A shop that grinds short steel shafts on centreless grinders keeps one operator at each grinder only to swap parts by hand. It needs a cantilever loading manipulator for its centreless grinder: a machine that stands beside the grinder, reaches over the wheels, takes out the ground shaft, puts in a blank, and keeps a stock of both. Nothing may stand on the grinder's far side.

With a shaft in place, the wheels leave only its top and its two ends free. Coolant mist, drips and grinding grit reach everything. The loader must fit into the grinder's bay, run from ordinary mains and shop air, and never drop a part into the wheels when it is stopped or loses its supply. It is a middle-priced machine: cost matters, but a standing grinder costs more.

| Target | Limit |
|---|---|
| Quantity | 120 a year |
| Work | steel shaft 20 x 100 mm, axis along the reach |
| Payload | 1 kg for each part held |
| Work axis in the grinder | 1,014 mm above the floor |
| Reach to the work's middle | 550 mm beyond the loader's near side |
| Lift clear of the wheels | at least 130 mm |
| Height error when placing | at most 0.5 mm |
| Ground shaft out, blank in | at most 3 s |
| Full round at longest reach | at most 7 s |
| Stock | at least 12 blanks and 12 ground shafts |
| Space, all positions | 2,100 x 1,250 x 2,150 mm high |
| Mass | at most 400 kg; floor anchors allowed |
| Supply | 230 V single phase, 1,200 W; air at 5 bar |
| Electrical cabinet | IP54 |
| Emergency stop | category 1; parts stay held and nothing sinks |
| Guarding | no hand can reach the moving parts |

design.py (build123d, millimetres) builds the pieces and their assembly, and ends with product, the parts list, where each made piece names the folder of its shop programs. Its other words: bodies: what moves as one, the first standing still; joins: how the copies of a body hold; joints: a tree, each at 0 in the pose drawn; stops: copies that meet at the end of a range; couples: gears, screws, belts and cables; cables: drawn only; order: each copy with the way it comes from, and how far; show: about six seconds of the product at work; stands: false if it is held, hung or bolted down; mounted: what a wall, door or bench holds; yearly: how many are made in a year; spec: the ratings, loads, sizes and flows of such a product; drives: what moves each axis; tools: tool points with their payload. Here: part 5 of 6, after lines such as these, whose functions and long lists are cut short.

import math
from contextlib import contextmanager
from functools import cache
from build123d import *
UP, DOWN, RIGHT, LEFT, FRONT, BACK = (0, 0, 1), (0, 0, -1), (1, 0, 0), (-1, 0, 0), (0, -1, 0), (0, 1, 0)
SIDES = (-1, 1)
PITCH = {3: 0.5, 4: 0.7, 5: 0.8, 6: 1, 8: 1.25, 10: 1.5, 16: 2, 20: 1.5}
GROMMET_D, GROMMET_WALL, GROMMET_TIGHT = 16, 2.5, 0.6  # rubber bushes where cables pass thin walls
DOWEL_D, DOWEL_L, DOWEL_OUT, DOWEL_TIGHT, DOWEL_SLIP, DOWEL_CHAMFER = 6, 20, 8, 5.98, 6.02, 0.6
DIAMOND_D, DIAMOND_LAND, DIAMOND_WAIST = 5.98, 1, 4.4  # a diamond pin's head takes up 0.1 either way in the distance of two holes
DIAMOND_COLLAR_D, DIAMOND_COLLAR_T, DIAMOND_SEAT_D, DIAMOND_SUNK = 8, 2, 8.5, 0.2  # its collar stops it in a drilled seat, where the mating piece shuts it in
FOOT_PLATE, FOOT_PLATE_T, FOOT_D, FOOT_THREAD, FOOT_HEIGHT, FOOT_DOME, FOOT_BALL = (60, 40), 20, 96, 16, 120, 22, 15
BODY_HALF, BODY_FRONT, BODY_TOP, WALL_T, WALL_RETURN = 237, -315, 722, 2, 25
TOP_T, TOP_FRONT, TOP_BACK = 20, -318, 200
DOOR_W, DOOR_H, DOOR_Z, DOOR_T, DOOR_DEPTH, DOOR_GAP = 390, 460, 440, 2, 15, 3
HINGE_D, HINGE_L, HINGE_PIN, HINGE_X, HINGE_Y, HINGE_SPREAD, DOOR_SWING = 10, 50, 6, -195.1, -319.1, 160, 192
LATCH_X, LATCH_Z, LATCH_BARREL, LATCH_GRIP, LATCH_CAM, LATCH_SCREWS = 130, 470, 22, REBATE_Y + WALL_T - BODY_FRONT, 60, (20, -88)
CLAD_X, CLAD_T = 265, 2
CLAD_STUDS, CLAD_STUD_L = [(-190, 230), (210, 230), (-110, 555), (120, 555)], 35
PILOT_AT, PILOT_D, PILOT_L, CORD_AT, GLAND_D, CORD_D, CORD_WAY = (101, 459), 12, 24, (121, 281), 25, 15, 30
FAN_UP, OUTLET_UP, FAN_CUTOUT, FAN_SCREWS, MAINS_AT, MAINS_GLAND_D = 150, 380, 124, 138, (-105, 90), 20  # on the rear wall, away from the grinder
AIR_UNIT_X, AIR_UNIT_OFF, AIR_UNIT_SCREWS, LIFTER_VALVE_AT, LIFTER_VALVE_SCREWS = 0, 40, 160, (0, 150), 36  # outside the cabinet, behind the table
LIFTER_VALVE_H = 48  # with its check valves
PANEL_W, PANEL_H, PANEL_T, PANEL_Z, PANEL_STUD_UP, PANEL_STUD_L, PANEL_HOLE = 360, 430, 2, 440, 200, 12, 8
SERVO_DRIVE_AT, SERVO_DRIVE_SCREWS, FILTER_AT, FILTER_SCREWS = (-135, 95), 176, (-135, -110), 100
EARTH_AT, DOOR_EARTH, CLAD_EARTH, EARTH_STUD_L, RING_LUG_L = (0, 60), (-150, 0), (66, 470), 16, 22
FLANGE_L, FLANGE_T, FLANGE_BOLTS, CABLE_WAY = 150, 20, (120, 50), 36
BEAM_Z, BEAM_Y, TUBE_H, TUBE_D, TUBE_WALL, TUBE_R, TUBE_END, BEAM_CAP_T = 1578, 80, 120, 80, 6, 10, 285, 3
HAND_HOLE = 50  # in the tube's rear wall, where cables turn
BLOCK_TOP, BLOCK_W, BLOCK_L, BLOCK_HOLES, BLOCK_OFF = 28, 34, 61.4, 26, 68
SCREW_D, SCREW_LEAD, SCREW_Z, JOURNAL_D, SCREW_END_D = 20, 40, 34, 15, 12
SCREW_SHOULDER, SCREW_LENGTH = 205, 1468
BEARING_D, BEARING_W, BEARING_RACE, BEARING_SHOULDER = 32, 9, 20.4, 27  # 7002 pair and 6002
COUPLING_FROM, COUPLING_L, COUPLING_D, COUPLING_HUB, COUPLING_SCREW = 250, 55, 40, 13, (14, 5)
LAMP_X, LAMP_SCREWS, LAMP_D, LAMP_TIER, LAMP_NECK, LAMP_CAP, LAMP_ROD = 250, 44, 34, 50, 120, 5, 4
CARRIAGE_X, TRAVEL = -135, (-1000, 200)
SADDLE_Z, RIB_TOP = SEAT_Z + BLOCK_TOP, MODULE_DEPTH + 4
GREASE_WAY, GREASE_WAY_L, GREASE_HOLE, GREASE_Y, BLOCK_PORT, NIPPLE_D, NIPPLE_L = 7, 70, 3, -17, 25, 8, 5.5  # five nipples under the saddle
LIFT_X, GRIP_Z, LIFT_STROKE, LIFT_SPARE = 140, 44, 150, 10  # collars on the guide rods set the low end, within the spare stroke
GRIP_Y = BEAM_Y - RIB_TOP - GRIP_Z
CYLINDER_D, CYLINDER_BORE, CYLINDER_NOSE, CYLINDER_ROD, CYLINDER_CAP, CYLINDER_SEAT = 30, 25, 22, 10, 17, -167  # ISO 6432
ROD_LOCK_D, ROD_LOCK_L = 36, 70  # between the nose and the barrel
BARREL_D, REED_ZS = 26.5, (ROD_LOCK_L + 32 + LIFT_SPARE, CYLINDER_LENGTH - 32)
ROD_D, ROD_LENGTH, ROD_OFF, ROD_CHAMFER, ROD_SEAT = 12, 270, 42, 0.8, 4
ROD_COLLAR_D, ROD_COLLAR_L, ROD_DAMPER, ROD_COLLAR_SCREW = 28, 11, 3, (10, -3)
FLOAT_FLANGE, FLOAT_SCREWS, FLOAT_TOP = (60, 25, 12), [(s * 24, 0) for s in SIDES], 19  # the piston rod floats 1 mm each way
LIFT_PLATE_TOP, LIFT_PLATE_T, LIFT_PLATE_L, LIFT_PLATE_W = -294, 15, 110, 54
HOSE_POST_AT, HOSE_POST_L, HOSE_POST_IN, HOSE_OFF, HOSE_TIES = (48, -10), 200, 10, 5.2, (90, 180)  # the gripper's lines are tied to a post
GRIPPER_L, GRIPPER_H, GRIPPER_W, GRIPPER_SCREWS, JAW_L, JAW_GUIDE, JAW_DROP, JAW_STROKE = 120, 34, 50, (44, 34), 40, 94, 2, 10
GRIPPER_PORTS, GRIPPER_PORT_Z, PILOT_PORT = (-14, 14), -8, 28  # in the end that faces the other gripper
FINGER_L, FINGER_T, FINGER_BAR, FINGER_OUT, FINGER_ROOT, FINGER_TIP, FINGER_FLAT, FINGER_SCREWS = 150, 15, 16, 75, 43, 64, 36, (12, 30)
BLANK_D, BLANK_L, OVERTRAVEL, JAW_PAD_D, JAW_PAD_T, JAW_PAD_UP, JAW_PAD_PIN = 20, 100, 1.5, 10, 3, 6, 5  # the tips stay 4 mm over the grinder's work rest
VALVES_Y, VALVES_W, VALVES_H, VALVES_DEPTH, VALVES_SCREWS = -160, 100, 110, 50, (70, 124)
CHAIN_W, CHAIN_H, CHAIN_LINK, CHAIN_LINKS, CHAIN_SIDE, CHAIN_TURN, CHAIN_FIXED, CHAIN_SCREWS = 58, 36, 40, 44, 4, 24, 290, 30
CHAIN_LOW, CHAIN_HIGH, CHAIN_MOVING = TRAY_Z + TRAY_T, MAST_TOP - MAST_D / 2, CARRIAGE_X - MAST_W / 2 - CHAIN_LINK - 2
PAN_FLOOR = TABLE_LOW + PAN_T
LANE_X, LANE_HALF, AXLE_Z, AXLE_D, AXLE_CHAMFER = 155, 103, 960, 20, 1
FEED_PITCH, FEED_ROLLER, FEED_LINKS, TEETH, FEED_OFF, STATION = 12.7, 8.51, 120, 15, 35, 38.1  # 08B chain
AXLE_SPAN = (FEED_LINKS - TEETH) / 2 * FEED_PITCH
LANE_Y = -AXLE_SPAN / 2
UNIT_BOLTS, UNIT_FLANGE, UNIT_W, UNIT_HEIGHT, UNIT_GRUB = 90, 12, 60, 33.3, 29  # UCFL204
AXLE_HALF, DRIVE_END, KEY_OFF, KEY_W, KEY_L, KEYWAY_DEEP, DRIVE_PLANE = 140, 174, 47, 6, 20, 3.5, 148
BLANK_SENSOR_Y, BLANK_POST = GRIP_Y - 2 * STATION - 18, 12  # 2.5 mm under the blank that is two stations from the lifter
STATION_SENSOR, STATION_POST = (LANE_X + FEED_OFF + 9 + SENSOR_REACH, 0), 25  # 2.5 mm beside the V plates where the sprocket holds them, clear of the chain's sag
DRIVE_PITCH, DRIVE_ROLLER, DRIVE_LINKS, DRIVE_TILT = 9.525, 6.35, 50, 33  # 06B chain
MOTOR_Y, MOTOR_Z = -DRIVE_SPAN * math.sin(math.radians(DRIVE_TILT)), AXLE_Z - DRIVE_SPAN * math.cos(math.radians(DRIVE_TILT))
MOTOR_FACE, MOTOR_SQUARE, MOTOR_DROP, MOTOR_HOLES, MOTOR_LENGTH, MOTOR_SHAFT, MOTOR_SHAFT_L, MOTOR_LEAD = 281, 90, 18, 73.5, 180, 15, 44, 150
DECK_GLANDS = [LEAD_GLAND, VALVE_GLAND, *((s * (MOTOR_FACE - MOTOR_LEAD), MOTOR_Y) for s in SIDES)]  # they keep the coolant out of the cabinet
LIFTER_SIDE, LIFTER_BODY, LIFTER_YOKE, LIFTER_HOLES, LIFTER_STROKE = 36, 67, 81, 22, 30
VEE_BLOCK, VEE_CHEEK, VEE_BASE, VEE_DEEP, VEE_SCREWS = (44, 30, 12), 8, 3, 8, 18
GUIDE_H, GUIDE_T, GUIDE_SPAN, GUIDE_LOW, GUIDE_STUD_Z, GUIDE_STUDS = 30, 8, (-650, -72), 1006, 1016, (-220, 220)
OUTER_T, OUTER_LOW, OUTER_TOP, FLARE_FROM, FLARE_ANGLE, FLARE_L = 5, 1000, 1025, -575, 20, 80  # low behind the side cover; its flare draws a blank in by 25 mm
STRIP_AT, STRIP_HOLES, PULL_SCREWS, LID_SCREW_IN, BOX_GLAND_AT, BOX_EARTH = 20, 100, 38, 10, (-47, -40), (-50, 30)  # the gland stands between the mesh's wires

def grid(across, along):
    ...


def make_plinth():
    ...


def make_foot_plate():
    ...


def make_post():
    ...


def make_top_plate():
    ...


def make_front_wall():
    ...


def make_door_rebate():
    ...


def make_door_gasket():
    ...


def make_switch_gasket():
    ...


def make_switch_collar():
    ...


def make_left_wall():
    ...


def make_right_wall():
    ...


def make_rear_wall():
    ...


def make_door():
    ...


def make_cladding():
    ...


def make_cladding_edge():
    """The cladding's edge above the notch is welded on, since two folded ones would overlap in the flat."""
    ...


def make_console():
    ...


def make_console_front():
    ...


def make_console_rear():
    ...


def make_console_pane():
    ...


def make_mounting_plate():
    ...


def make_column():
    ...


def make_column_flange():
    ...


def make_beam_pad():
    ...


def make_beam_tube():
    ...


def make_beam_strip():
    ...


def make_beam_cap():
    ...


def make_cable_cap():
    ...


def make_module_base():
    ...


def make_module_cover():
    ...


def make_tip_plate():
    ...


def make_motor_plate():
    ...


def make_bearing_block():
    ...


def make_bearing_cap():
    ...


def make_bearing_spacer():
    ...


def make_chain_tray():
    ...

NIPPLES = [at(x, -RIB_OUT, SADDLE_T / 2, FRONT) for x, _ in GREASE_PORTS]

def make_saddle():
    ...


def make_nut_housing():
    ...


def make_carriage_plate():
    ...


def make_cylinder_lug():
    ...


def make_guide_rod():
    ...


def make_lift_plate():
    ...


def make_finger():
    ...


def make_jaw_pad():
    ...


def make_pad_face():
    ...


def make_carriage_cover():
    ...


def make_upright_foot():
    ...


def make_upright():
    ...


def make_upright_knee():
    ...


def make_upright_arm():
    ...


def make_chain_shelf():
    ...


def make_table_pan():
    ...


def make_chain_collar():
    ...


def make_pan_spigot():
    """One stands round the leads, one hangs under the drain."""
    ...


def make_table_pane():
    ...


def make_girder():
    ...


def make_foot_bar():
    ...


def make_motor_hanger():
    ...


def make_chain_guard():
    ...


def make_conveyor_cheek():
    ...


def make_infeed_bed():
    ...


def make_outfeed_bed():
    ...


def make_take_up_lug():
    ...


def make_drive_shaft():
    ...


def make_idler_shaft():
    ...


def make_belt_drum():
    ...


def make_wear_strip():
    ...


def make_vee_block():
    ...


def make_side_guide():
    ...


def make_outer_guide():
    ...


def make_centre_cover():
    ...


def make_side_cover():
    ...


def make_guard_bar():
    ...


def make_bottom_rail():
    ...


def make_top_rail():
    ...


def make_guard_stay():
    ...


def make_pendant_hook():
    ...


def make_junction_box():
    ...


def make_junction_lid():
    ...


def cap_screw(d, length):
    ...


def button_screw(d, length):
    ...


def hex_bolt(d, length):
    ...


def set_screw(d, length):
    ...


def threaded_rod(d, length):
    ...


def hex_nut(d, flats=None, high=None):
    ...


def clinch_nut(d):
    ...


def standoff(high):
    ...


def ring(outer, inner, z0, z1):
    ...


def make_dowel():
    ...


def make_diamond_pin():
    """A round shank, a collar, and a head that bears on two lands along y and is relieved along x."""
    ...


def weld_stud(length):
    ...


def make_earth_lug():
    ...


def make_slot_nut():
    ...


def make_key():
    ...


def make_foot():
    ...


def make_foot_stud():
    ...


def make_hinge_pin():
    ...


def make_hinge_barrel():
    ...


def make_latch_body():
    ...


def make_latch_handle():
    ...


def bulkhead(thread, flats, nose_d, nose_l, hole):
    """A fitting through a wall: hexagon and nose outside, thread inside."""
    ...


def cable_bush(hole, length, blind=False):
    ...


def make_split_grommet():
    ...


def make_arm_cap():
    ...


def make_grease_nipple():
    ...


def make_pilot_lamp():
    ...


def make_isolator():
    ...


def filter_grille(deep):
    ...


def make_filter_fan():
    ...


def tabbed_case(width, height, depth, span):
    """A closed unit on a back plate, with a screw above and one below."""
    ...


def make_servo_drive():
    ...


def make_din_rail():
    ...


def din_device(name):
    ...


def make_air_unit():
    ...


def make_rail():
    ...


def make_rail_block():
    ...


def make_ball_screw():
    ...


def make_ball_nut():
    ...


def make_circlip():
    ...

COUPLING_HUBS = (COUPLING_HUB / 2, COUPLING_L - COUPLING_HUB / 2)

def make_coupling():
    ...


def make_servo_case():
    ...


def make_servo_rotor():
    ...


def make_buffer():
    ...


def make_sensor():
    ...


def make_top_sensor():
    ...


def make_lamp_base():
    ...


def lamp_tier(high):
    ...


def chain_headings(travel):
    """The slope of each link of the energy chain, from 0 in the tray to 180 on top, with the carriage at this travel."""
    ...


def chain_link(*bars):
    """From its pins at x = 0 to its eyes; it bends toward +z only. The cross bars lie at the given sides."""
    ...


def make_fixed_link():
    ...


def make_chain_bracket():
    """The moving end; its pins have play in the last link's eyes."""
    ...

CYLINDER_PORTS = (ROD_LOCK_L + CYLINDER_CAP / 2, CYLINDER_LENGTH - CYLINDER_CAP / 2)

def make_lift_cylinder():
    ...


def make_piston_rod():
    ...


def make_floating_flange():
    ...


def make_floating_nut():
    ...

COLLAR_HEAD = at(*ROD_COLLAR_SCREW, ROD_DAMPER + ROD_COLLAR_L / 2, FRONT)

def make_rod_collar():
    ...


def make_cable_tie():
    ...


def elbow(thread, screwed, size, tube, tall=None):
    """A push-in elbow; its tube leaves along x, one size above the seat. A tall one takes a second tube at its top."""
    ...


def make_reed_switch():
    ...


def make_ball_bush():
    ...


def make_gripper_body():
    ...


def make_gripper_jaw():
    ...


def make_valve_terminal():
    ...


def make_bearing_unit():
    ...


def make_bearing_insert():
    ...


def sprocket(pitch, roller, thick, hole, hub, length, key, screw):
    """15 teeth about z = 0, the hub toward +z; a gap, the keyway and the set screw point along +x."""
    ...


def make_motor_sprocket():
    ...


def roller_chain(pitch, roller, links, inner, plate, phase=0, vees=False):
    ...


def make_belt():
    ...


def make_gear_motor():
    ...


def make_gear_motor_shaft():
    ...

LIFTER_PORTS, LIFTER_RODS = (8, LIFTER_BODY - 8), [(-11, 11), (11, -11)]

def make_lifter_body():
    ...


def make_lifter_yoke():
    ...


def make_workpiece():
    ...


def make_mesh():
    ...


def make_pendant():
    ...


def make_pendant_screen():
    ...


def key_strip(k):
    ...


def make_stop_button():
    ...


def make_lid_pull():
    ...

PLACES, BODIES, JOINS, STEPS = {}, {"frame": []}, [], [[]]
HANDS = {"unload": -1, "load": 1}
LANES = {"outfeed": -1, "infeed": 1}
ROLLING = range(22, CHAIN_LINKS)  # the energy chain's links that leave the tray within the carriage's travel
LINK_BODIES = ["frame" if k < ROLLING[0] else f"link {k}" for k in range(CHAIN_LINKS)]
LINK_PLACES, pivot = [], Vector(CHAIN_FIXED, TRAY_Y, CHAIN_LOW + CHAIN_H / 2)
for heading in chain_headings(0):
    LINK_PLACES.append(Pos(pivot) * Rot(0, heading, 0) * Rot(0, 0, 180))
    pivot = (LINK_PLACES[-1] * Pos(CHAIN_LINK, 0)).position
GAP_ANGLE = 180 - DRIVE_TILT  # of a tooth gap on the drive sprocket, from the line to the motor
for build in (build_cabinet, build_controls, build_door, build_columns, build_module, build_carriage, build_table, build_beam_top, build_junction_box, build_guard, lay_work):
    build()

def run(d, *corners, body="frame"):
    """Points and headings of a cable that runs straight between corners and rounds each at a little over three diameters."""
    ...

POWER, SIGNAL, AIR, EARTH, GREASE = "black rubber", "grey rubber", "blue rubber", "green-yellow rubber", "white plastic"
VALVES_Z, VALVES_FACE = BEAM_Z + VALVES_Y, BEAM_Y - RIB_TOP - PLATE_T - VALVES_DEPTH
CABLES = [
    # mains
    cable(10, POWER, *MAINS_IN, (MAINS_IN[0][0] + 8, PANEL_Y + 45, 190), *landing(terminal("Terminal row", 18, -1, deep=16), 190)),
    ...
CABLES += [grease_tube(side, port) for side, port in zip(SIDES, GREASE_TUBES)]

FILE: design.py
def hand_lines(hand, side):
    """The tubes and leads of one lift; x counts outward from the carriage's middle."""
    def way(d, *corners, body="carriage"):
        return run(d, *[(CARRIAGE_X + side * x, y, z) for x, y, z in corners], body=body)

    lines, valve, front, lift = [], VALVES_W / 2 - 8, VALVES_FACE - 9, f"{hand} lift"
    lock, low = BEAM_Z + CYLINDER_SEAT + ROD_LOCK_L / 2, VALVES_Z - 40
    lines.append((4, AIR, way(4, (valve, front, low), (valve + 40, front, low), (LIFT_X - 38, front, lock), (LIFT_X - 14, front, lock))))
    for port, row in zip(CYLINDER_PORTS, (-20, 40)):
        z = BEAM_Z + CYLINDER_SEAT + port
        lines.append((6, AIR, way(6, (valve, front, VALVES_Z + row), (valve + 28, front, VALVES_Z + row), (LIFT_X - 44, front, z), (LIFT_X - 19, front, z))))
    for reed, s in zip(REED_ZS, (1, -1)):
        z, x, y, socket = BEAM_Z + CYLINDER_SEAT + reed + 24 * s, 65 + 3 * s, GRIP_Y - 38, VALVES_Z + 14 + 6 * s
        lines.append((3, POWER, way(3, (LIFT_X, GRIP_Y - 18, z - 13 * s), (LIFT_X, GRIP_Y - 18, z), (LIFT_X - 22, y, z), (x, y, z), (x, y, socket), (x, GRIP_Y - 8, socket), (VALVES_W / 2, GRIP_Y - 8, socket))))
    plate, top, end = BEAM_Z + LIFT_PLATE_TOP, VALVES_Z + VALVES_H / 2, LIFT_X - GRIPPER_L / 2
    head, post, post_y = plate - LIFT_PLATE_T + GRIPPER_PORT_Z, LIFT_X - HOSE_POST_AT[0] - HOSE_OFF, GRIP_Y + HOSE_POST_AT[1]
    arch, radius = top + LIFT_STROKE / 4 + LIFT_SPARE, (post - valve) / 2
    for d, finish, dy, lane in ((4, AIR, GRIPPER_PORTS[0], -4.5), (3, POWER, 0, 0), (4, AIR, GRIPPER_PORTS[1], 4.5)):  # each stands in a loop that rolls by half the stroke
        y, x = post_y + lane, end - (9 if finish == AIR else 11)
        foot = [(x, GRIP_Y + dy, head + 14)] if finish == AIR else [(x, GRIP_Y, head), (end, GRIP_Y, head)]
        crown = ["carriage", [CARRIAGE_X + side * (valve + radius), y, arch + radius], [side, 0, 0]]
        lines.append((d, finish, way(d, (valve, y, top), (valve, y, arch)) + [crown]
                      + way(d, (post, y, arch), (post, y, plate + 75), (x, y, plate + 35), (x, GRIP_Y + dy, plate), *foot, body=lift)))
    pilot = [(end - PILOT_PORT - out, GRIP_Y + dy, head) for dy, outs in zip(GRIPPER_PORTS, ((0, 14), (14, 0))) for out in outs]
    return [{"d": d, "finish": finish, "through": through} for d, finish, through in [*lines, (4, AIR, way(4, *pilot, body=lift))]]


for hand, side in HANDS.items():
    CABLES += hand_lines(hand, side)


def copies(piece, shape):
    return [place * shape for place in PLACES[piece]]


if __name__ == "__main__":
    assembly = Compound(children=[
        *copies("Plinth", make_plinth()),  # Plinth
        *copies("Foot plate", make_foot_plate()),  # Foot plate
        *copies("Earth stud", weld_stud(EARTH_STUD_L)),  # Earth stud
        *copies("Post", make_post()),  # Post
        *copies("Panel stud", weld_stud(PANEL_STUD_L)),  # Panel stud
        *copies("Top plate", make_top_plate()),  # Top plate
        *copies("Door rebate", make_door_rebate()),  # Door rebate
        *copies("Front wall", make_front_wall()),  # Front wall
        *copies("Left wall", make_left_wall()),  # Left wall
        *copies("Right wall", make_right_wall()),  # Right wall
        *copies("Switch collar", make_switch_collar()),  # Switch collar
        *copies("Clinch nut M4", clinch_nut(4)),  # Clinch nut M4
        *copies("Rear wall", make_rear_wall()),  # Rear wall
        *copies("Hinge pin", make_hinge_pin()),  # Hinge pin
        *copies("Foot", make_foot()),  # Foot
        *copies("Foot stud", make_foot_stud()),  # Foot stud
        *copies("Nut M16", hex_nut(16)),  # Nut M16
        *copies("Cladding", make_cladding()),  # Cladding
        *copies("Cladding edge", make_cladding_edge()),  # Cladding edge
        *copies("Weld stud", weld_stud(CLAD_STUD_L)),  # Weld stud
        *copies("Spacer sleeve", ring(14, 8, 0, CLAD_X - CLAD_T - BODY_HALF)),  # Spacer sleeve
        *copies("Console", make_console()),  # Console
        *copies("Console rear", make_console_rear()),  # Console rear
        *copies("Console front", make_console_front()),  # Console front
        *copies("Console pane", make_console_pane()),  # Console pane
        *copies("Earth lug", make_earth_lug()),  # Earth lug
        *copies("Lock washer", ring(11.8, 6.1, 0, 1.6)),  # Lock washer
        *copies("Nut M6", hex_nut(6)),  # Nut M6
        *copies("Isolator", make_isolator()),  # Isolator
        *copies("Pilot lamp", make_pilot_lamp()),  # Pilot lamp
        *copies("Pilot lamp nut", hex_nut(PILOT_D, 15, 2.5)),  # Pilot lamp nut
        *copies("Switch gasket", make_switch_gasket()),  # Switch gasket
        *copies("Cord gland", bulkhead(GLAND_D, 30, 28, 30, CORD_D + 0.2)),  # Cord gland
        *copies("Cord gland nut", hex_nut(GLAND_D, 30, 5)),  # Cord gland nut
        *copies("Filter fan", make_filter_fan()),  # Filter fan
        *copies("Outlet filter", filter_grille(14)),  # Outlet filter
        *copies("Mains gland", bulkhead(MAINS_GLAND_D, 24, 22, 26, 10.2)),  # Mains gland
        *copies("Mains gland nut", hex_nut(MAINS_GLAND_D, 24, 5)),  # Mains gland nut
        *copies("Deck gland", bulkhead(MAINS_GLAND_D, 24, 22, 26, 11)),  # Deck gland
        *copies("Mounting plate", make_mounting_plate()),  # Mounting plate
        *copies("Servo drive", make_servo_drive()),  # Servo drive
        *copies("Mains filter", tabbed_case(50, 80, 40, FILTER_SCREWS)),  # Mains filter
        *copies("DIN rail", make_din_rail()),  # DIN rail
        *copies("PLC", din_device("PLC")),  # PLC
        *copies("Output module", din_device("Output module")),  # Output module
        *copies("Power supply", din_device("Power supply")),  # Power supply
        *copies("Safety relay", din_device("Safety relay")),  # Safety relay
        *copies("Breaker", din_device("Breaker")),  # Breaker
        *copies("Contactor", din_device("Contactor")),  # Contactor
        *copies("Motor relay", din_device("Motor relay")),  # Motor relay
        *copies("Terminal row", din_device("Terminal row")),  # Terminal row
        *copies("Washer M6", ring(12, 6.4, 0, 1.6)),  # Washer M6
        *copies("Air unit", make_air_unit()),  # Air unit
        *copies("Lifter valve", tabbed_case(80, 22, LIFTER_VALVE_H, LIFTER_VALVE_SCREWS)),  # Lifter valve
        *copies("Door gasket", make_door_gasket()),  # Door gasket
        *copies("Door", make_door()),  # Door
        *copies("Hinge barrel", make_hinge_barrel()),  # Hinge barrel
        *copies("Latch", make_latch_body()),  # Latch
        *copies("Latch handle", make_latch_handle()),  # Latch handle
        *copies("Column", make_column()),  # Column
        *copies("Blind plug", cable_bush(GROMMET_D, 7, blind=True)),  # Blind plug
        *copies("Slot nut", make_slot_nut()),  # Slot nut
        *copies("Column flange", make_column_flange()),  # Column flange
        *copies("Beam tube", make_beam_tube()),  # Beam tube
        *copies("Beam pad", make_beam_pad()),  # Beam pad
        *copies("Beam strip", make_beam_strip()),  # Beam strip
        *copies("Beam cap", make_beam_cap()),  # Beam cap
        *copies("Cable cap", make_cable_cap()),  # Cable cap
        *copies("Split grommet", make_split_grommet()),  # Split grommet
        *copies("Hand hole plug", cable_bush(HAND_HOLE, 10, blind=True)),  # Hand hole plug
        *copies("Cable bush", cable_bush(GROMMET_D, 7)),  # Cable bush
        *copies("Module base", make_module_base()),  # Module base
        *copies("Rail", make_rail()),  # Rail
        *copies("Rail block", make_rail_block()),  # Rail block
        *copies("Ball screw", make_ball_screw()),  # Ball screw
        *copies("Ball nut", make_ball_nut()),  # Ball nut
        *copies("Nut housing", make_nut_housing()),  # Nut housing
        *copies("Tip bearing outer ring", ring(BEARING_D, BEARING_RACE + 0.1, 0, BEARING_W)),  # Tip bearing outer ring
        *copies("Tip bearing inner ring", ring(BEARING_RACE, JOURNAL_D, 0, BEARING_W)),  # Tip bearing inner ring
        *copies("Circlip", make_circlip()),  # Circlip
        *copies("Bearing block", make_bearing_block()),  # Bearing block
        *copies("Thrust bearing outer ring", ring(BEARING_D, BEARING_RACE + 0.1, 0, BEARING_W)),  # Thrust bearing outer ring
        *copies("Thrust bearing inner ring", ring(BEARING_RACE, JOURNAL_D, 0, BEARING_W)),  # Thrust bearing inner ring
        *copies("Bearing cap", make_bearing_cap()),  # Bearing cap
        *copies("Bearing spacer", make_bearing_spacer()),  # Bearing spacer
        *copies("Lock nut", hex_nut(JOURNAL_D, 22, 8)),  # Lock nut
        *copies("Coupling", make_coupling()),  # Coupling
        *copies("Buffer", make_buffer()),  # Buffer
        *copies("Tip plate", make_tip_plate()),  # Tip plate
        *copies("Motor plate", make_motor_plate()),  # Motor plate
        *copies("Servo", make_servo_case()),  # Servo
        *copies("Servo rotor", make_servo_rotor()),  # Servo rotor
        *copies("Saddle", make_saddle()),  # Saddle
        *copies("Dowel", make_dowel()),  # Dowel
        *copies("Diamond pin", make_diamond_pin()),  # Diamond pin
        *copies("Grease nipple", make_grease_nipple()),  # Grease nipple
        *copies("Module cover", make_module_cover()),  # Module cover
        *copies("End sensor", make_sensor()),  # End sensor
        *copies("Carriage plate", make_carriage_plate()),  # Carriage plate
        *copies("Ball bush", make_ball_bush()),  # Ball bush
        *copies("Cylinder lug", make_cylinder_lug()),  # Cylinder lug
        *copies("Lift cylinder", make_lift_cylinder()),  # Lift cylinder
        *copies("Piston rod", make_piston_rod()),  # Piston rod
        *copies("Nose nut", hex_nut(CYLINDER_NOSE, 32, 10)),  # Nose nut
        *copies("Switch band", ring(BARREL_D + 1, BARREL_D, -3, 3)),  # Switch band
        *copies("Reed switch", make_reed_switch()),  # Reed switch
        *copies("Throttle elbow", elbow(9.73, 5, 12, 6)),  # Throttle elbow
        *copies("Lock elbow", elbow(5, 4, 9, 4)),  # Lock elbow
        *copies("Rod nut", hex_nut(CYLINDER_ROD, 16, 5)),  # Rod nut
        *copies("Floating flange", make_floating_flange()),  # Floating flange
        *copies("Floating nut", make_floating_nut()),  # Floating nut
        *copies("Lift plate", make_lift_plate()),  # Lift plate
        *copies("Guide rod", make_guide_rod()),  # Guide rod
        *copies("Gripper", make_gripper_body()),  # Gripper
        *copies("Left jaw", make_gripper_jaw()),  # Left jaw
        *copies("Right jaw", make_gripper_jaw()),  # Right jaw
        *copies("Check elbow", elbow(5, 4, 9, 4, PILOT_PORT)),  # Check elbow
        *copies("Run tee", elbow(5, 4, 9, 4, PILOT_PORT)),  # Run tee
        *copies("Small elbow", elbow(5, 4, 9, 4)),  # Small elbow
        *copies("Finger", make_finger()),  # Finger
        *copies("Jaw pad", make_jaw_pad()),  # Jaw pad
        *copies("Pad face", make_pad_face()),  # Pad face
        *copies("Cable tie", make_cable_tie()),  # Cable tie
        *copies("Rod collar", make_rod_collar()),  # Rod collar
        *copies("Rod damper", ring(ROD_COLLAR_D, ROD_D + 1, 0, ROD_DAMPER)),  # Rod damper
        *copies("Valve terminal", make_valve_terminal()),  # Valve terminal
        *copies("Upright foot", make_upright_foot()),  # Upright foot
        *copies("Upright", make_upright()),  # Upright
        *copies("Upright knee", make_upright_knee()),  # Upright knee
        *copies("Upright arm", make_upright_arm()),  # Upright arm
        *copies("Arm cap", make_arm_cap()),  # Arm cap
        *copies("Chain shelf", make_chain_shelf()),  # Chain shelf
        *copies("Carriage cover", make_carriage_cover()),  # Carriage cover
        *copies("Table pan", make_table_pan()),  # Table pan
        *copies("Clinch nut M6", clinch_nut(6)),  # Clinch nut M6
        *copies("Girder", make_girder()),  # Girder
        *copies("Motor hanger", make_motor_hanger()),  # Motor hanger
        *copies("Pan spigot", make_pan_spigot()),  # Pan spigot
        *copies("Chain collar", make_chain_collar()),  # Chain collar
        *copies("Foot bar", make_foot_bar()),  # Foot bar
        *copies("Table pane", make_table_pane()),  # Table pane
        *copies("Standoff 25", standoff(STATION_POST)),  # Standoff 25
        *copies("Top sensor", make_top_sensor()),  # Top sensor
        *copies("Lifter", make_lifter_body()),  # Lifter
        *copies("Lifter yoke", make_lifter_yoke()),  # Lifter yoke
        *copies("Vee block", make_vee_block()),  # Vee block
        *copies("Outfeed bed", make_outfeed_bed()),  # Outfeed bed
        *copies("Conveyor cheek", make_conveyor_cheek()),  # Conveyor cheek
        *copies("Take-up lug", make_take_up_lug()),  # Take-up lug
        *copies("Belt drum", make_belt_drum()),  # Belt drum
        *copies("Drive shaft", make_drive_shaft()),  # Drive shaft
        *copies("Bearing unit", make_bearing_unit()),  # Bearing unit
        *copies("Bearing insert", make_bearing_insert()),  # Bearing insert
        *copies("Nut M10", hex_nut(10)),  # Nut M10
        *copies("Idler shaft", make_idler_shaft()),  # Idler shaft
        *copies("Key", make_key()),  # Key
        *copies("Drive sprocket", sprocket(DRIVE_PITCH, DRIVE_ROLLER, 5.3, AXLE_D, 34, 25, KEY_W, 6)),  # Drive sprocket
        *copies("Side guide", make_side_guide()),  # Side guide
        *copies("Outer guide", make_outer_guide()),  # Outer guide
        *copies("Belt", make_belt()),  # Belt
        *copies("Outfeed motor", make_gear_motor()),  # Outfeed motor
        *copies("Outfeed motor shaft", make_gear_motor_shaft()),  # Outfeed motor shaft
        *copies("Motor sprocket", make_motor_sprocket()),  # Motor sprocket
        *copies("Drive chain", roller_chain(DRIVE_PITCH, DRIVE_ROLLER, DRIVE_LINKS, 5.72, 8.26, (90 - GAP_ANGLE) * TEETH / 360)),  # Drive chain
        *copies("Chain guard", make_chain_guard()),  # Chain guard
        *copies("Infeed bed", make_infeed_bed()),  # Infeed bed
        *copies("Feed sprocket", sprocket(FEED_PITCH, FEED_ROLLER, 7.2, AXLE_D, 45, 28, KEY_W, 6)),  # Feed sprocket
        *copies("Wear strip", make_wear_strip()),  # Wear strip
        *copies("Standoff 12", standoff(BLANK_POST)),  # Standoff 12
        *copies("Feed chain", roller_chain(FEED_PITCH, FEED_ROLLER, FEED_LINKS, 7.75, 11.8, vees=True)),  # Feed chain
        *copies("Infeed motor", make_gear_motor()),  # Infeed motor
        *copies("Infeed motor shaft", make_gear_motor_shaft()),  # Infeed motor shaft
        *copies("Centre cover", make_centre_cover()),  # Centre cover
        *copies("Side cover", make_side_cover()),  # Side cover
        *copies("Washer M10", ring(20, 10.5, 0, 2)),  # Washer M10
        *copies("Green tier", lamp_tier(LAMP_TIER)),  # Green tier
        *copies("Yellow tier", lamp_tier(LAMP_TIER)),  # Yellow tier
        *copies("Red tier", lamp_tier(LAMP_TIER)),  # Red tier
        *copies("Lamp cap", lamp_tier(LAMP_CAP)),  # Lamp cap
        *copies("Lamp base", make_lamp_base()),  # Lamp base
        *copies("Chain tray", make_chain_tray()),  # Chain tray
        *copies("Tray bush", cable_bush(CABLE_WAY, 10)),  # Tray bush
        *copies("Fixed link", make_fixed_link()),  # Fixed link
        *copies("Chain link", chain_link(-1, 1)),  # Chain link
        *copies("Entry link", chain_link(1)),  # Entry link
        *copies("Chain bracket", make_chain_bracket()),  # Chain bracket
        *copies("Junction box", make_junction_box()),  # Junction box
        *copies("Terminal strip", tabbed_case(40, 80, 25, STRIP_HOLES)),  # Terminal strip
        *copies("Junction lid", make_junction_lid()),  # Junction lid
        *copies("Lid pull", make_lid_pull()),  # Lid pull
        *copies("Bottom rail", make_bottom_rail()),  # Bottom rail
        *copies("Guard bar", make_guard_bar()),  # Guard bar
        *copies("Top rail", make_top_rail()),  # Top rail
        *copies("Mesh", make_mesh()),  # Mesh
        *copies("Guard stay", make_guard_stay()),  # Guard stay
        *copies("Pendant hook", make_pendant_hook()),  # Pendant hook

        *copies("Pendant", make_pendant()),  # Pendant
        *copies("Pendant screen", make_pendant_screen()),  # Pendant screen
        *copies("Left keys", key_strip(0)),  # Left keys
        *copies("Right keys", key_strip(1)),  # Right keys
        *copies("Top keys", key_strip(2)),  # Top keys
        *copies("Stop collar", ring(42, 12, 0, 1)),  # Stop collar
        *copies("Stop button", make_stop_button()),  # Stop button
        *copies("Blank", make_workpiece()),  # Blank
        *copies("Ground shaft", make_workpiece()),  # Ground shaft
        *copies("Button screw M4x6", button_screw(4, 6)),  # Button screw M4x6
        *copies("Button screw M4x8", button_screw(4, 8)),  # Button screw M4x8
        *copies("Button screw M4x10", button_screw(4, 10)),  # Button screw M4x10
        *copies("Button screw M4x12", button_screw(4, 12)),  # Button screw M4x12
        *copies("Button screw M5x8", button_screw(5, 8)),  # Button screw M5x8
        *copies("Button screw M5x10", button_screw(5, 10)),  # Button screw M5x10
        *copies("Button screw M5x12", button_screw(5, 12)),  # Button screw M5x12
        *copies("Button screw M6x12", button_screw(6, 12)),  # Button screw M6x12
        *copies("Button screw M8x14", button_screw(8, 14)),  # Button screw M8x14
        *copies("Cap screw M3x10", cap_screw(3, 10)),  # Cap screw M3x10
        *copies("Cap screw M3x14", cap_screw(3, 14)),  # Cap screw M3x14
        *copies("Cap screw M4x10", cap_screw(4, 10)),  # Cap screw M4x10
        *copies("Cap screw M4x12", cap_screw(4, 12)),  # Cap screw M4x12
        *copies("Cap screw M4x14", cap_screw(4, 14)),  # Cap screw M4x14
        *copies("Cap screw M4x16", cap_screw(4, 16)),  # Cap screw M4x16
        *copies("Cap screw M4x35", cap_screw(4, 35)),  # Cap screw M4x35
        *copies("Cap screw M5x16", cap_screw(5, 16)),  # Cap screw M5x16
        *copies("Cap screw M5x20", cap_screw(5, 20)),  # Cap screw M5x20
        *copies("Cap screw M5x25", cap_screw(5, 25)),  # Cap screw M5x25
        *copies("Cap screw M5x50", cap_screw(5, 50)),  # Cap screw M5x50
        *copies("Cap screw M6x16", cap_screw(6, 16)),  # Cap screw M6x16
        *copies("Cap screw M6x20", cap_screw(6, 20)),  # Cap screw M6x20
        *copies("Cap screw M8x14", cap_screw(8, 14)),  # Cap screw M8x14
        *copies("Cap screw M10x30", cap_screw(10, 30)),  # Cap screw M10x30
        *copies("Cap screw M10x35", cap_screw(10, 35)),  # Cap screw M10x35
        *copies("Hex bolt M6x40", hex_bolt(6, 40)),  # Hex bolt M6x40
        *copies("Hex bolt M10x25", hex_bolt(10, 25)),  # Hex bolt M10x25
        *copies("Hex bolt M10x40", hex_bolt(10, 40)),  # Hex bolt M10x40
        *copies("Set screw M6x5", set_screw(6, 5)),  # Set screw M6x5
        *copies("Set screw M6x8", set_screw(6, 8)),  # Set screw M6x8
        *copies("Set screw M6x10", set_screw(6, 10)),  # Set screw M6x10
        *copies("Set screw M6x20", set_screw(6, 20)),  # Set screw M6x20
        *copies("Stud M6x35", threaded_rod(6, 35)),  # Stud M6x35
        *copies("Stud M6x70", threaded_rod(6, 70)),  # Stud M6x70
        *copies("Stud M6x200", threaded_rod(6, HOSE_POST_L)),  # Stud M6x200
    ])


def made(material, finish, *names):
    return {name: {"folder": name.lower().replace(" ", "_").replace("-", "_"), "material": material, "finish": finish} for name in names}


def bought(name, finish, material, grams, *threads, **more):
    return {"bought": name, "finish": finish, "material": material, "grams": grams, **({"threads": list(threads)} if threads else {}), **more}


def thread(male, d, start, end, pitch=None):
    return {"male": male, "d": d, "pitch": pitch or PITCH[d], "from": list(start), "to": list(end)}


def holes(d, points, z0, z1):
    return [thread(False, d, (x, y, z0), (x, y, z1)) for x, y in points]


def fitting(piece, name, d, finish, material, grams):
    """A fitting through a wall, and its nut."""
    return {piece: bought(name, finish, material, grams, thread(True, d, (0, 0, 0), (0, 0, -12), 1.5)),
            f"{piece} nut": bought(f"panel nut M{d} x 1.5", finish, material, grams / 4, thread(False, d, (0, 0, 0), (0, 0, 5), 1.5))}


def toothed(name, hub, grams):
    return bought(name, "blackened steel", "steel C45", grams, thread(False, 6, (hub / 2, 0, KEY_OFF - FEED_OFF), (10, 0, KEY_OFF - FEED_OFF)))


SHEET, STEEL, ALUMINIUM, PROFILE = "steel DC01", "mild steel S235", "aluminium 6061-T6", "aluminium 6063-T6"
WHITE, GREY, BLACK, ANODISED = "#f2f2f0 paint", "#d2d4d6 paint", "#1c1c1e paint", "anodised aluminium"
STANDARDS = {"Cap screw": "ISO4762", "Button screw": "ISO7380", "Hex bolt": "ISO4017", "Set screw": "ISO4026", "Stud": "ROD", "Nut": "ISO4032", "Clinch nut": "CLINCH", "Washer": "ISO7089"}
HINGE = "lift-off weld-on hinge, barrel 10, 50 long"
FOOT = "bolt-down swivel levelling foot M16 x 100, steel base 96, with an M10 floor anchor, 1000 kg"
FLOATING = "floating joint for a piston rod M10 x 1.25, flange type, 1 mm each way, 1 kN"
ROD_COLLAR = "clamping shaft collar 12 x 28 x 11 with urethane damper, holds 2 kN"
PILOT = "panel indicator lamp 12 mm, LED, 24 V DC"
LATCH = "quarter-turn cabinet latch with lever handle and key lock"
RAIL = "profile rail and two carriages 15, standard, 1450 long, 11.4 kN"
BALL_SCREW = "ball screw and nut 20 x 40, thread 1468 long, 7 kN"
SERVO = "AC servo motor 750 W 230 V, 2.4 N m, 3000 rpm, with 17-bit absolute encoder"
CYLINDER = "round air cylinder 25 x 160, cushioned, magnetic piston, 295 N at 6 bar, with spring-applied rod lock for 350 N, released at 3 bar"
GRIPPER = "parallel gripper for long fingers, steel T-guides 94 long for 35 N m, rack and pinion and jaw sensor, an air cylinder 20 x 10 to each jaw, 155 N a jaw at 5 bar"
LIFTER = "guided compact air cylinder 20 x 30, 188 N at 6 bar"
UNIT = "two-bolt flange bearing, size 204, shaft 20"
THRUST = "angular contact ball bearing 7002, 15 x 32 x 9, sealed, matched back to back with light preload"
CHAIN = "energy chain 58 x 36, pitch 40, radius 95, with end brackets"
REED = "reed switch 24 V 50 mA with band clip for a 25 mm cylinder"
LAMP = "LED stack lamp 24 V 3 W, three tiers"
PENDANT = "touch pendant 8 inch 24 V 8 W with two-channel emergency stop"
MOTORS = {"Infeed": "induction gear motor 230 V 60 W, 50:1, with capacitor and thermal cut-out", "Outfeed": "induction gear motor 230 V 40 W, 50:1, with capacitor and thermal cut-out"}

PIECES = {
    **made(STEEL, WHITE, "Plinth", "Foot plate", "Top plate", "Beam tube", "Beam pad", "Beam strip", "Beam cap", "Cable cap", "Upright foot", "Upright", "Upright knee", "Upright arm", "Chain shelf",
           "Table pan", "Pan spigot", "Chain collar", "Girder", "Foot bar", "Motor hanger", "Conveyor cheek", "Infeed bed", "Outfeed bed", "Take-up lug", "Outer guide"),
    **made(STEEL, BLACK, "Post", "Switch collar"),
    **made(STEEL, GREY, "Guard bar", "Bottom rail", "Top rail", "Guard stay", "Pendant hook", "Column flange"),
    **made(SHEET, BLACK, "Front wall", "Left wall", "Right wall", "Rear wall", "Door", "Door rebate"),
    **made("foam", "black rubber", "Door gasket", "Switch gasket"),
    **made(SHEET, WHITE, "Cladding", "Cladding edge", "Console", "Console front", "Console rear", "Centre cover", "Side cover", "Junction box", "Junction lid"),
    **made(SHEET, GREY, "Carriage cover"),
    **made("galvanised steel DX51D", "zinc steel", "Mounting plate"),
    **made("acrylic", "black plastic", "Console pane", "Table pane"),
    **made(PROFILE, ANODISED, "Column"),
    **made(PROFILE, WHITE, "Module base", "Module cover", "Chain tray"),
    **made(PROFILE, "#e6c21e paint", "Side guide"),
    **made(ALUMINIUM, WHITE, "Tip plate", "Motor plate"),
    **made(ALUMINIUM, ANODISED, "Bearing block", "Saddle", "Nut housing", "Carriage plate", "Cylinder lug", "Lift plate", "Belt drum"),
    **made(ALUMINIUM, "#1c1c1e anodised", "Finger"),
    **made("steel C45", "blackened steel", "Bearing cap", "Bearing spacer", "Drive shaft", "Idler shaft"),
    **made("hardened shaft steel", "bright steel", "Guide rod"),
    **made("brass C360", "brass", "Jaw pad"),
    **made("acetal (POM)", "black plastic", "Wear strip", "Vee block"),
    **made("PA12", "light grey plastic", "Chain guard"),
    **{name: {"bought": f"{STANDARDS[kind]} {size}"} for name in PLACES for kind, _, size in [name.rpartition(" ")] if kind in STANDARDS and size[0] == "M"},
    "Dowel": {"bought": f"ISO2338 {DOWEL_D}x{DOWEL_L}"},
    "Diamond pin": bought(f"diamond locating pin, hardened and ground, head {DIAMOND_D} x {DOWEL_OUT} with lands of {DIAMOND_LAND}, "
                          f"collar {DIAMOND_COLLAR_D} x {DIAMOND_COLLAR_T}, shank {DOWEL_D} m6 x {DOWEL_L - DOWEL_OUT - DIAMOND_COLLAR_T}", "ground steel", "bearing steel", 4),
    "Rod nut": {"bought": "ISO4035 M10x1.25"},
    "Tip bearing outer ring": {"bought": "BEARING 6002-2RS"},
    "Tip bearing inner ring": {"bought": "BEARING 6002-2RS"},
    "Thrust bearing outer ring": bought(THRUST, "bright steel", "bearing steel", 20),
    "Thrust bearing inner ring": bought(THRUST, "bright steel", "bearing steel", 10),
    "Foot": bought(FOOT, "chrome", "steel", 620),
    "Foot stud": bought(FOOT, "chrome", "steel", 180, thread(True, FOOT_THREAD, (0, 0, FOOT_DOME + 9), (0, 0, FOOT_HEIGHT))),
    "Hinge pin": bought(HINGE, BLACK, STEEL, 19),
    "Hinge barrel": bought(HINGE, BLACK, STEEL, 11),
    **{piece: bought(f"weld stud M6 x {length}, ISO 13918 PT, steel 4.8, copper plated", "copper plated steel", STEEL, round(length / 5), thread(True, 6, (0, 0, 2), (0, 0, length)))
       for piece, length in (("Weld stud", CLAD_STUD_L), ("Panel stud", PANEL_STUD_L), ("Earth stud", EARTH_STUD_L))},
    **{f"Standoff {high}": bought(f"male-female hexagon standoff M3 x {high} + 6, 5.5 across flats, brass", "brass", "brass", 3, thread(True, 3, (0, 0, -0.75), (0, 0, -6)), *holes(3, [(0, 0)], high, high - 6))
       for high in (BLANK_POST, STATION_POST)},
    "Earth lug": bought("crimp ring lug M6, 2.5 mm2", "tinned copper", "copper", 2),
    "Lock washer": bought("spring lock washer M6, DIN 127 B, 6.1 x 11.8 x 1.6", "zinc steel", "spring steel", 1),
    "Spacer sleeve": bought("steel spacer 14 x 8 x 26", "zinc steel", "steel", 21),
    "Cable bush": bought("cable bush, hole 16, bore 11", "black rubber", "rubber NBR", 2),
    "Tray bush": bought("cable bush, hole 36, bore 31", "black rubber", "rubber NBR", 4),
    "Split grommet": bought("split cable grommet, hole 36, for plugged cables of 9 and 7", "black rubber", "rubber NBR", 7),
    "Blind plug": bought("blind grommet, hole 16", "black rubber", "rubber NBR", 2),
    "Hand hole plug": bought("blind grommet, hole 50", "black rubber", "rubber NBR", 11),
    "Arm cap": bought("tube end plug 50 x 30, wall 2", "white rubber", "TPE", 8),
    "Cable tie": bought("cable tie 3.6 x 140", "black plastic", "PA6", 0.6, flexible=True),
    "Latch": bought(LATCH, "chrome", "zinc", 110),
    "Latch handle": bought(LATCH, "chrome", "zinc", 130),
    "Pilot lamp": bought(PILOT, "black plastic", "brass", 12, thread(True, PILOT_D, (0, 0, 0), (0, 0, 2 - PILOT_L), 1)),
    "Pilot lamp nut": bought("panel nut M12 x 1", "nickel", "brass", 2, thread(False, PILOT_D, (0, 0, 0), (0, 0, 2.5), 1)),
    **fitting("Cord gland", "cable gland M25, cable 13 to 18", GLAND_D, "black plastic", "PA6", 20),
    **fitting("Mains gland", "cable gland M20, cable 6 to 12", MAINS_GLAND_D, "black plastic", "PA6", 12),
    "Deck gland": bought("cable gland M20, with an insert for its leads", "black plastic", "PA6", 12, thread(True, MAINS_GLAND_D, (0, 0, 0), (0, 0, -12))),
    "Isolator": bought("panel isolator switch 2 pole 230 V 20 A", "black plastic", "PA6", 120),
    "Filter fan": bought("filter fan 120 mm 24 V 5 W with washable mat and gasket, IP54", "dark grey plastic", "ABS", 450),
    "Outlet filter": bought("outlet grille 150 x 150 with washable mat and gasket, IP54", "dark grey plastic", "ABS", 150),
    "Air unit": bought("air filter regulator G1/4 with dump valve 24 V, gauge and pressure switch", "grey plastic", "aluminium", 620),
    "Lifter valve": bought("solenoid valve 5/3 vented centre 24 V 2.5 W on a double pilot-operated check valve, with push-in fittings", "aluminium", "aluminium", 200),
    "Servo drive": bought("AC servo drive 230 V 750 W, 5.1 A rated, 15 A peak, with safe torque off, quick-stop and overtravel inputs, braking resistor and dynamic brake", "dark grey plastic", "aluminium", 1300),
    "Mains filter": bought("mains filter 230 V 10 A", "zinc steel", "steel", 300),
    "DIN rail": bought("mounting rail 35 x 7.5 EN 60715, 280 long", "zinc steel", "steel", 90),
    "PLC": bought("PLC 24 V 10 W, 24 inputs, 16 transistor outputs, pulse output 200 kHz", "light grey plastic", "PC", 600),
    "Output module": bought("PLC expansion module 24 V 2 W, 8 inputs, 16 transistor outputs 0.5 A with a supply terminal of their own", "light grey plastic", "PC", 130),
    "Power supply": bought("rail power supply 230 V to 24 V 5 A", "aluminium", "aluminium", 600),
    "Safety relay": bought("two-channel safety relay 24 V, 3 instant and 3 delayed contacts 6 A, monitored reset", "yellow plastic", "PC", 380),
    "Breaker": bought("circuit breaker 2 pole C10 230 V", "white plastic", "PA6", 220),
    "Contactor": bought("contactor 3 pole 12 A with mirror contact, coil 24 V", "grey plastic", "PA6", 480),
    "Motor relay": bought("rail motor relay 230 V 4 A with DC brake, input 24 V", "grey plastic", "PC", 140),
    "Terminal row": bought("row of 16 rail terminals 2.5 mm2 with earth terminals", "grey plastic", "PA6", 160),
    "Terminal strip": bought("two-tier terminal strip 20 way 300 V 15 A", "black plastic", "PA6", 80),
    "Slot nut": bought("slide-in slot nut M8 for slot 10", "zinc steel", "mild steel", 18, *holes(8, [(0, 0)], 1.8, -7.5)),
    "Rail": bought(RAIL, "ground steel", "bearing steel", 2100),
    "Rail block": bought(RAIL, "ground steel", "bearing steel", 180, *holes(4, grid(BLOCK_HOLES, BLOCK_HOLES), BLOCK_TOP, BLOCK_TOP - 5)),
    "Ball screw": bought(BALL_SCREW, "bright steel", "bearing steel", 3450, thread(True, JOURNAL_D, (0, 0, -40), (0, 0, -26), 1)),
    "Ball nut": bought(BALL_SCREW, "grey steel", "bearing steel", 380),
    "Lock nut": bought("self-locking bearing nut M15 x 1", "blackened steel", "steel", 15, thread(False, JOURNAL_D, (0, 0, 0), (0, 0, 8), 1)),
    "Circlip": bought("external circlip DIN471 15 x 1", "blackened steel", "spring steel", 1, flexible=True),
    "Coupling": bought("bellows coupling 40 x 55, clamping hubs 12 and 19, 10 N m", "aluminium", "aluminium", 120,
                       *[thread(False, 4, (COUPLING_SCREW[0], -0.6, z), (COUPLING_SCREW[0], -12, z)) for z in COUPLING_HUBS]),
    "Buffer": bought("elastomer profile damper 22 x 19, screw M6, stroke 9, 21 J", "black rubber", "TPE", 9, thread(True, 6, (0, 0, 0), (0, 0, -10))),
    "Grease nipple": bought("cone-head grease nipple M8 x 1", "zinc steel", "steel", 4.4, thread(True, NIPPLE_D, (0, 0, 0), (0, 0, -NIPPLE_L), 1)),
    "Servo": bought(SERVO, "#6e7174 paint", "aluminium", 1900),
    "Servo rotor": bought(SERVO, "bright steel", "steel", 600),
    **{f"{face.title()} sensor": bought(f"flat proximity sensor 24 V 10 mA, PNP, {face} sensing{seats}, range 5 on steel and aluminium, coolant-proof PUR lead", "black plastic", "PBT-GF30", 15)
       for face, seats in (("end", ""), ("top", ", recessed screw seats"))},
    "Ball bush": bought("housed linear ball bush 12, long, block 42 x 70 x 28, 657 N", "aluminium", "aluminium", 205),
    "Lift cylinder": bought(CYLINDER, "aluminium", "stainless steel 304 and aluminium", 600, thread(True, CYLINDER_NOSE, (0, 0, 0), (0, 0, -CYLINDER_NOSE), 1.5),
                            thread(False, 5, (0, -ROD_LOCK_D / 2, ROD_LOCK_L / 2), (0, 5 - ROD_LOCK_D / 2, ROD_LOCK_L / 2)),
                            *[thread(False, 9.73, (0, -CYLINDER_D / 2, z), (0, 6 - CYLINDER_D / 2, z), 0.907) for z in CYLINDER_PORTS]),
    "Nose nut": bought("cylinder nose nut M22 x 1.5, 32 across flats", "zinc steel", "steel", 38, thread(False, CYLINDER_NOSE, (0, 0, 0), (0, 0, 10), 1.5)),
    "Piston rod": bought(CYLINDER, "chrome", "stainless steel", 215, thread(True, CYLINDER_ROD, (0, 0, 0), (0, 0, 22), 1.25)),
    "Floating flange": bought(FLOATING, "blackened steel", "steel", 105),
    "Floating nut": bought(FLOATING, "blackened steel", "steel", 24, thread(False, CYLINDER_ROD, (0, 0, FLOAT_TOP), (0, 0, 0), 1.25)),
    "Rod collar": bought(ROD_COLLAR, "blackened steel", "steel C45", 38, thread(False, 4, *[(COLLAR_HEAD * Pos(0, 0, z)).position for z in (-3.6, -12)])),
    "Rod damper": bought(ROD_COLLAR, "black rubber", "TPU", 2),
    "Reed switch": bought(REED, "black plastic", "PA6", 4),
    "Switch band": bought(REED, "stainless steel", "stainless steel 304", 2, flexible=True),
    "Throttle elbow": bought("push-in throttle elbow G1/8, tube 6", "grey plastic", "brass", 20, thread(True, 9.73, (0, 0, 0), (0, 0, -5), 0.907)),
    "Small elbow": bought("push-in throttle elbow M5, tube 4", "grey plastic", "brass", 8, thread(True, 5, (0, 0, 0), (0, 0, -4))),
    "Lock elbow": bought("push-in elbow M5, tube 4", "grey plastic", "brass", 8, thread(True, 5, (0, 0, 0), (0, 0, -4))),
    "Pad face": bought("ribbed urethane disc 10 x 2, 90 Shore A, oil resistant", "black rubber", "TPU", 0.2),
    "Check elbow": bought("push-in throttle elbow M5 with pilot-operated check valve, tube 4", "grey plastic", "brass", 14, thread(True, 5, (0, 0, 0), (0, 0, -4))),
    "Run tee": bought("push-in run tee M5, tube 4", "grey plastic", "brass", 8, thread(True, 5, (0, 0, 0), (0, 0, -4))),
    "Gripper": bought(GRIPPER, "#8a8d90 anodised", "aluminium", 480, *holes(5, grid(*GRIPPER_SCREWS), 0, -12),
                      *[thread(False, 5, (GRIPPER_L / 2, y, GRIPPER_PORT_Z), (GRIPPER_L / 2 - 5, y, GRIPPER_PORT_Z)) for y in GRIPPER_PORTS]),
    **{piece: bought(GRIPPER, "grey steel", "stainless steel", 150, *holes(5, [(x, 0) for x in FINGER_SCREWS], -GRIPPER_H - JAW_DROP, 10 - GRIPPER_H - JAW_DROP)) for piece in ("Left jaw", "Right jaw")},
    "Valve terminal": bought("valve terminal 24 V 10 W: two 5/3 closed-centre valves, two 5/2 two-coil valves, one 3/2 spring-return valve, eight sensor inputs", "grey plastic", "aluminium", 850),
    **{piece: bought(CHAIN, "black plastic", "PA6", 17) for piece in ("Fixed link", "Entry link", "Chain link", "Chain bracket")},
    "Lamp base": bought(LAMP, "light grey plastic", "ABS", 120),
    "Green tier": bought(LAMP, "#2e9e48 plastic", "PC", 35),
    "Yellow tier": bought(LAMP, "#f0c020 plastic", "PC", 35),
    "Red tier": bought(LAMP, "#d02020 plastic", "PC", 35),
    "Lamp cap": bought(LAMP, "light grey plastic", "ABS", 5),
    "Lifter": bought(LIFTER, "aluminium", "aluminium", 190, *holes(5, grid(LIFTER_HOLES, LIFTER_HOLES), 0, 10),
                     *[thread(False, 5, (0, -LIFTER_SIDE / 2, z), (0, 5 - LIFTER_SIDE / 2, z)) for z in LIFTER_PORTS]),
    "Lifter yoke": bought(LIFTER, "bright steel", "steel", 80, *holes(4, [(0, s * VEE_SCREWS / 2) for s in SIDES], LIFTER_YOKE, LIFTER_YOKE - 8)),
    "Bearing unit": bought(UNIT, "dark grey paint", "cast iron", 390),
    "Bearing insert": bought(UNIT, "bright steel", "bearing steel 100Cr6", 72, thread(False, 6, (14.1, 0, UNIT_GRUB), (AXLE_D / 2, 0, UNIT_GRUB))),
    "Key": bought("round-ended key 6 x 6 x 20, DIN 6885 A", "bright steel", "steel C45", 5),
    "Feed sprocket": toothed("sprocket 08B-1, 15 teeth, bore 20, keyway 6", 45, 320),
    "Drive sprocket": toothed("sprocket 06B-1, 15 teeth, bore 20, keyway 6", 34, 141),
    "Motor sprocket": toothed("sprocket 06B-1, 15 teeth, on a friction slip hub set to 3.5 N m, bore 15, keyway 5", 34, 220),
    "Feed chain": bought("roller chain 08B-1 with V attachments at every third pitch, 120 pitches with connecting link", "blackened steel", "steel", 1700),
    "Drive chain": bought("drive chain 06B-1, 50 links with connecting link", "steel", "steel", 195),
    "Belt": bought("PU conveyor belt 175 x 2.5, 1593 long, cross-ribbed top, plastic lacing, oil resistant", "#2f8f4e rubber", "TPU", 800),
    **{f"{lane} motor": bought(name, "grey paint", "aluminium and steel", 3600, *holes(6, [(x, y - MOTOR_DROP) for x, y in grid(MOTOR_HOLES, MOTOR_HOLES)], 0, -14)) for lane, name in MOTORS.items()},
    **{f"{lane} motor shaft": bought(name, "bright steel", "steel", 120) for lane, name in MOTORS.items()},
    "Mesh": bought("welded wire mesh 3 mm, pitch 30.5, 610 x 610, bare", "#e8c84a paint", STEEL, 1270),  # painted after it is welded into its frame
    "Lid pull": bought("bow handle with brass inserts M4, 38 apart", "black plastic", "PA6", 8, *holes(4, [(0, s * PULL_SCREWS / 2) for s in SIDES], 0, 8)),
    "Pendant": bought(PENDANT, "#4a5468 plastic", "ABS", 1100),
    "Pendant screen": bought(PENDANT, "#15171c plastic", "glass", 100),
    **{piece: bought(PENDANT, "light grey plastic", "PET", 5) for piece in ("Left keys", "Right keys", "Top keys")},
    "Stop collar": bought(PENDANT, "yellow plastic", "ABS", 2),
    "Stop button": bought(PENDANT, "red plastic", "ABS", 15),
    "Blank": bought("shaft blank 20 x 100", "dark steel", "steel C45", 246, prop=True),
    "Ground shaft": bought("ground shaft 20 x 100", "bright steel", "steel C45", 246, prop=True),
}

PIECES["Side guide"]["threads"] = [thread(False, 6, (0, LANE_Y + y, GUIDE_STUD_Z - GUIDE_LOW), (GUIDE_T, LANE_Y + y, GUIDE_STUD_Z - GUIDE_LOW)) for y in GUIDE_STUDS]
PIECES["Outer guide"]["threads"] = holes(6, [(LANE_Y + y, 0) for y in GUIDE_STUDS], 0, OUTER_T)
PIECES["Top plate"]["threads"] = holes(MAINS_GLAND_D, DECK_GLANDS, 0, TOP_T)
PIECES["Foot plate"]["threads"] = holes(FOOT_THREAD, [(0, 0)], 0, FOOT_PLATE_T)
PIECES["Saddle"]["threads"] = [thread(False, NIPPLE_D, *[(place * Pos(0, 0, -z)).position for z in (0, NIPPLE_L + 2)], 1) for place in NIPPLES]


def joint(kind, name, base, place, axis, span=None, **more):
    return {"name": name, "type": kind, "on": base, "moves": name, "at": list(place), "axis": list(axis), **({"range": list(span)} if span else {}), **more}


def drive(name, fixed, moving, rated, peak, speed):
    return {"joint": name, "by": [fixed, moving], "rated": rated, "peak": peak, "speed": speed}


GRIPPER_Z = BEAM_Z + LIFT_PLATE_TOP - LIFT_PLATE_T - GRIPPER_H
JOINTS = [
    joint("slide", "carriage", "frame", (CARRIAGE_X, BEAM_Y - SADDLE_Z, BEAM_Z), RIGHT, TRAVEL),
    joint("hinge", "screw", "frame", (SCREW_SHOULDER, BEAM_Y - SCREW_Z, BEAM_Z), RIGHT),
    joint("slide", "lifter", "frame", (LANE_X, GRIP_Y, PAN_FLOOR + LIFTER_BODY), UP, (0, LIFTER_STROKE)),
    joint("hinge", "door", "frame", (HINGE_X, HINGE_Y, DOOR_Z), DOWN, (0, DOOR_SWING), after={"latch": 90}, lifts_off=True),
    joint("hinge", "latch", "door", (LATCH_X, BODY_FRONT, LATCH_Z), BACK, (0, 90)),
]
COUPLES = [{"follows": "screw", "drive": "carriage", "ratio": -360 / SCREW_LEAD, "between": ["Ball screw-1", "Ball nut-1"], "unit": True}]
DRIVES = [drive("carriage", "Servo-1", "Servo rotor-1", 340, 1010, 1000), drive("lifter", "Lifter-1", "Lifter yoke-1", 155, 155, 200)]
TOOLS, STOPS = [], []
for n, (hand, side) in enumerate(HANDS.items(), 1):
    x = CARRIAGE_X + side * LIFT_X
    JOINTS += [joint("slide", f"{hand} lift", "carriage", (x, GRIP_Y, BEAM_Z + CYLINDER_SEAT), UP, (-LIFT_STROKE / 2, LIFT_STROKE / 2), after={"carriage": side * LANE_X - x}),
               joint("slide", f"{hand} right jaw", f"{hand} lift", (x, GRIP_Y, GRIPPER_Z), RIGHT, (0, JAW_STROKE)),
               joint("slide", f"{hand} left jaw", f"{hand} lift", (x, GRIP_Y, GRIPPER_Z), RIGHT, (-JAW_STROKE, 0))]
    COUPLES += [{"follows": f"{hand} left jaw", "drive": f"{hand} right jaw", "ratio": -1, "between": [f"Left jaw-{n}", f"Right jaw-{n}"], "unit": True}]
    DRIVES += [drive(f"{hand} lift", f"Lift cylinder-{n}", f"Piston rod-{n}", 205, 205, 400), drive(f"{hand} right jaw", f"Gripper-{n}", f"Right jaw-{n}", 155, 155, 100)]
    STOPS += [{"joint": f"{hand} lift", "at": -LIFT_STROKE / 2, "between": [f"Rod damper-{2 * n}", f"Ball bush-{2 * n}"]}]
    TOOLS += [{"on": f"Gripper-{n}", "at": [x, GRIP_Y, GRIPPER_Z - JAW_DROP - FINGER_L + JAW_PAD_UP], "payload_kg": 1}]
for n, (lane, side) in enumerate(LANES.items(), 1):
    x = side * LANE_X
    JOINTS += [joint("hinge", f"{lane} motor", "frame", (side * MOTOR_FACE, MOTOR_Y, MOTOR_Z), RIGHT),
               joint("hinge", f"{lane} shaft", "frame", (x, 0, AXLE_Z), RIGHT), joint("hinge", f"{lane} idler", "frame", (x, -AXLE_SPAN, AXLE_Z), RIGHT)]
    bands = [([f"Feed sprocket-{k + 2}", f"Feed sprocket-{k}"], f"Feed chain-{k}") for k in (1, 2)] if side > 0 else [(["Belt drum-2", "Belt drum-1"], "Belt-1")]
    COUPLES += [{"follows": f"{lane} shaft", "drive": f"{lane} motor", "between": [f"Drive sprocket-{n}", f"Motor sprocket-{n}"], "belt": f"Drive chain-{n}"},
                *[{"follows": f"{lane} idler", "drive": f"{lane} shaft", "between": wheels, "belt": band} for wheels, band in bands]]
    DRIVES += [drive(f"{lane} motor", f"{lane.title()} motor-1", f"{lane.title()} motor shaft-1", 14 if side > 0 else 9, 14 if side > 0 else 9, 156)]
BENT = {k: round(chain_headings(0)[k] - chain_headings(0)[k - 1], 2) for k in ROLLING}
for k in ROLLING:
    first = {"after": {"carriage": TRAVEL[1], LINK_BODIES[k + 8]: -BENT[k + 8]}} if k < 25 else {}  # these leave the tray as the carriage comes home
    JOINTS += [joint("hinge", LINK_BODIES[k], LINK_BODIES[k - 1], LINK_PLACES[k].position, BACK, (-BENT[k], CHAIN_TURN + 1 - BENT[k]), slack=True, **first)]

PICK, PLACE, DROP = LANE_X - LIFT_X - CARRIAGE_X, -555 - CARRIAGE_X, LIFT_X - LANE_X - CARRIAGE_X  # over the infeed, the grinder and the belt
LOW, HIGH = -LIFT_STROKE / 2, LIFT_STROKE / 2
CYCLE = [
    ({"load lift": HIGH, "unload lift": HIGH, "load right jaw": JAW_STROKE, "unload right jaw": JAW_STROKE, "infeed motor": -72}, 0.4),
    (0, PICK), ({"load lift": LOW, "lifter": LIFTER_STROKE}, 0.4), ({"load right jaw": OVERTRAVEL}, 0.15), ({"load lift": HIGH, "lifter": 0}, 0.4),
    (PICK, PLACE + LIFT_X), ({"unload lift": LOW}, 0.4), ({"unload right jaw": OVERTRAVEL}, 0.15), ({"unload lift": HIGH}, 0.4),
    (PLACE + LIFT_X, PLACE - LIFT_X), ({"load lift": LOW}, 0.4), ({"load right jaw": JAW_STROKE}, 0.15), ({"load lift": HIGH}, 0.4),
    (PLACE - LIFT_X, DROP), ({"unload lift": LOW}, 0.4), ({"unload right jaw": JAW_STROKE}, 0.15), ({"unload lift": HIGH, "outfeed motor": 36}, 0.5),
]


def traverse(start, end, speed=850):
    phase = (CHAIN_FIXED - CHAIN_MOVING - 180 / CHAIN_TURN * CHAIN_LINK) % CHAIN_LINK
    marks = [phase + k * CHAIN_LINK for k in range(-30, 10)]
    stops = [start, *sorted((x for x in marks if min(start, end) < x < max(start, end)), reverse=end < start), end]
    for before, x in zip(stops, stops[1:]):
        turned_by = [now - drawn for now, drawn in zip(chain_headings(x), chain_headings(0))]
        links = {LINK_BODIES[k]: round(turned_by[k] - turned_by[k - 1], 2) for k in ROLLING}
        yield {"move": {"carriage": x, **links}, "seconds": round(abs(x - before) / speed, 3), "steady": True}
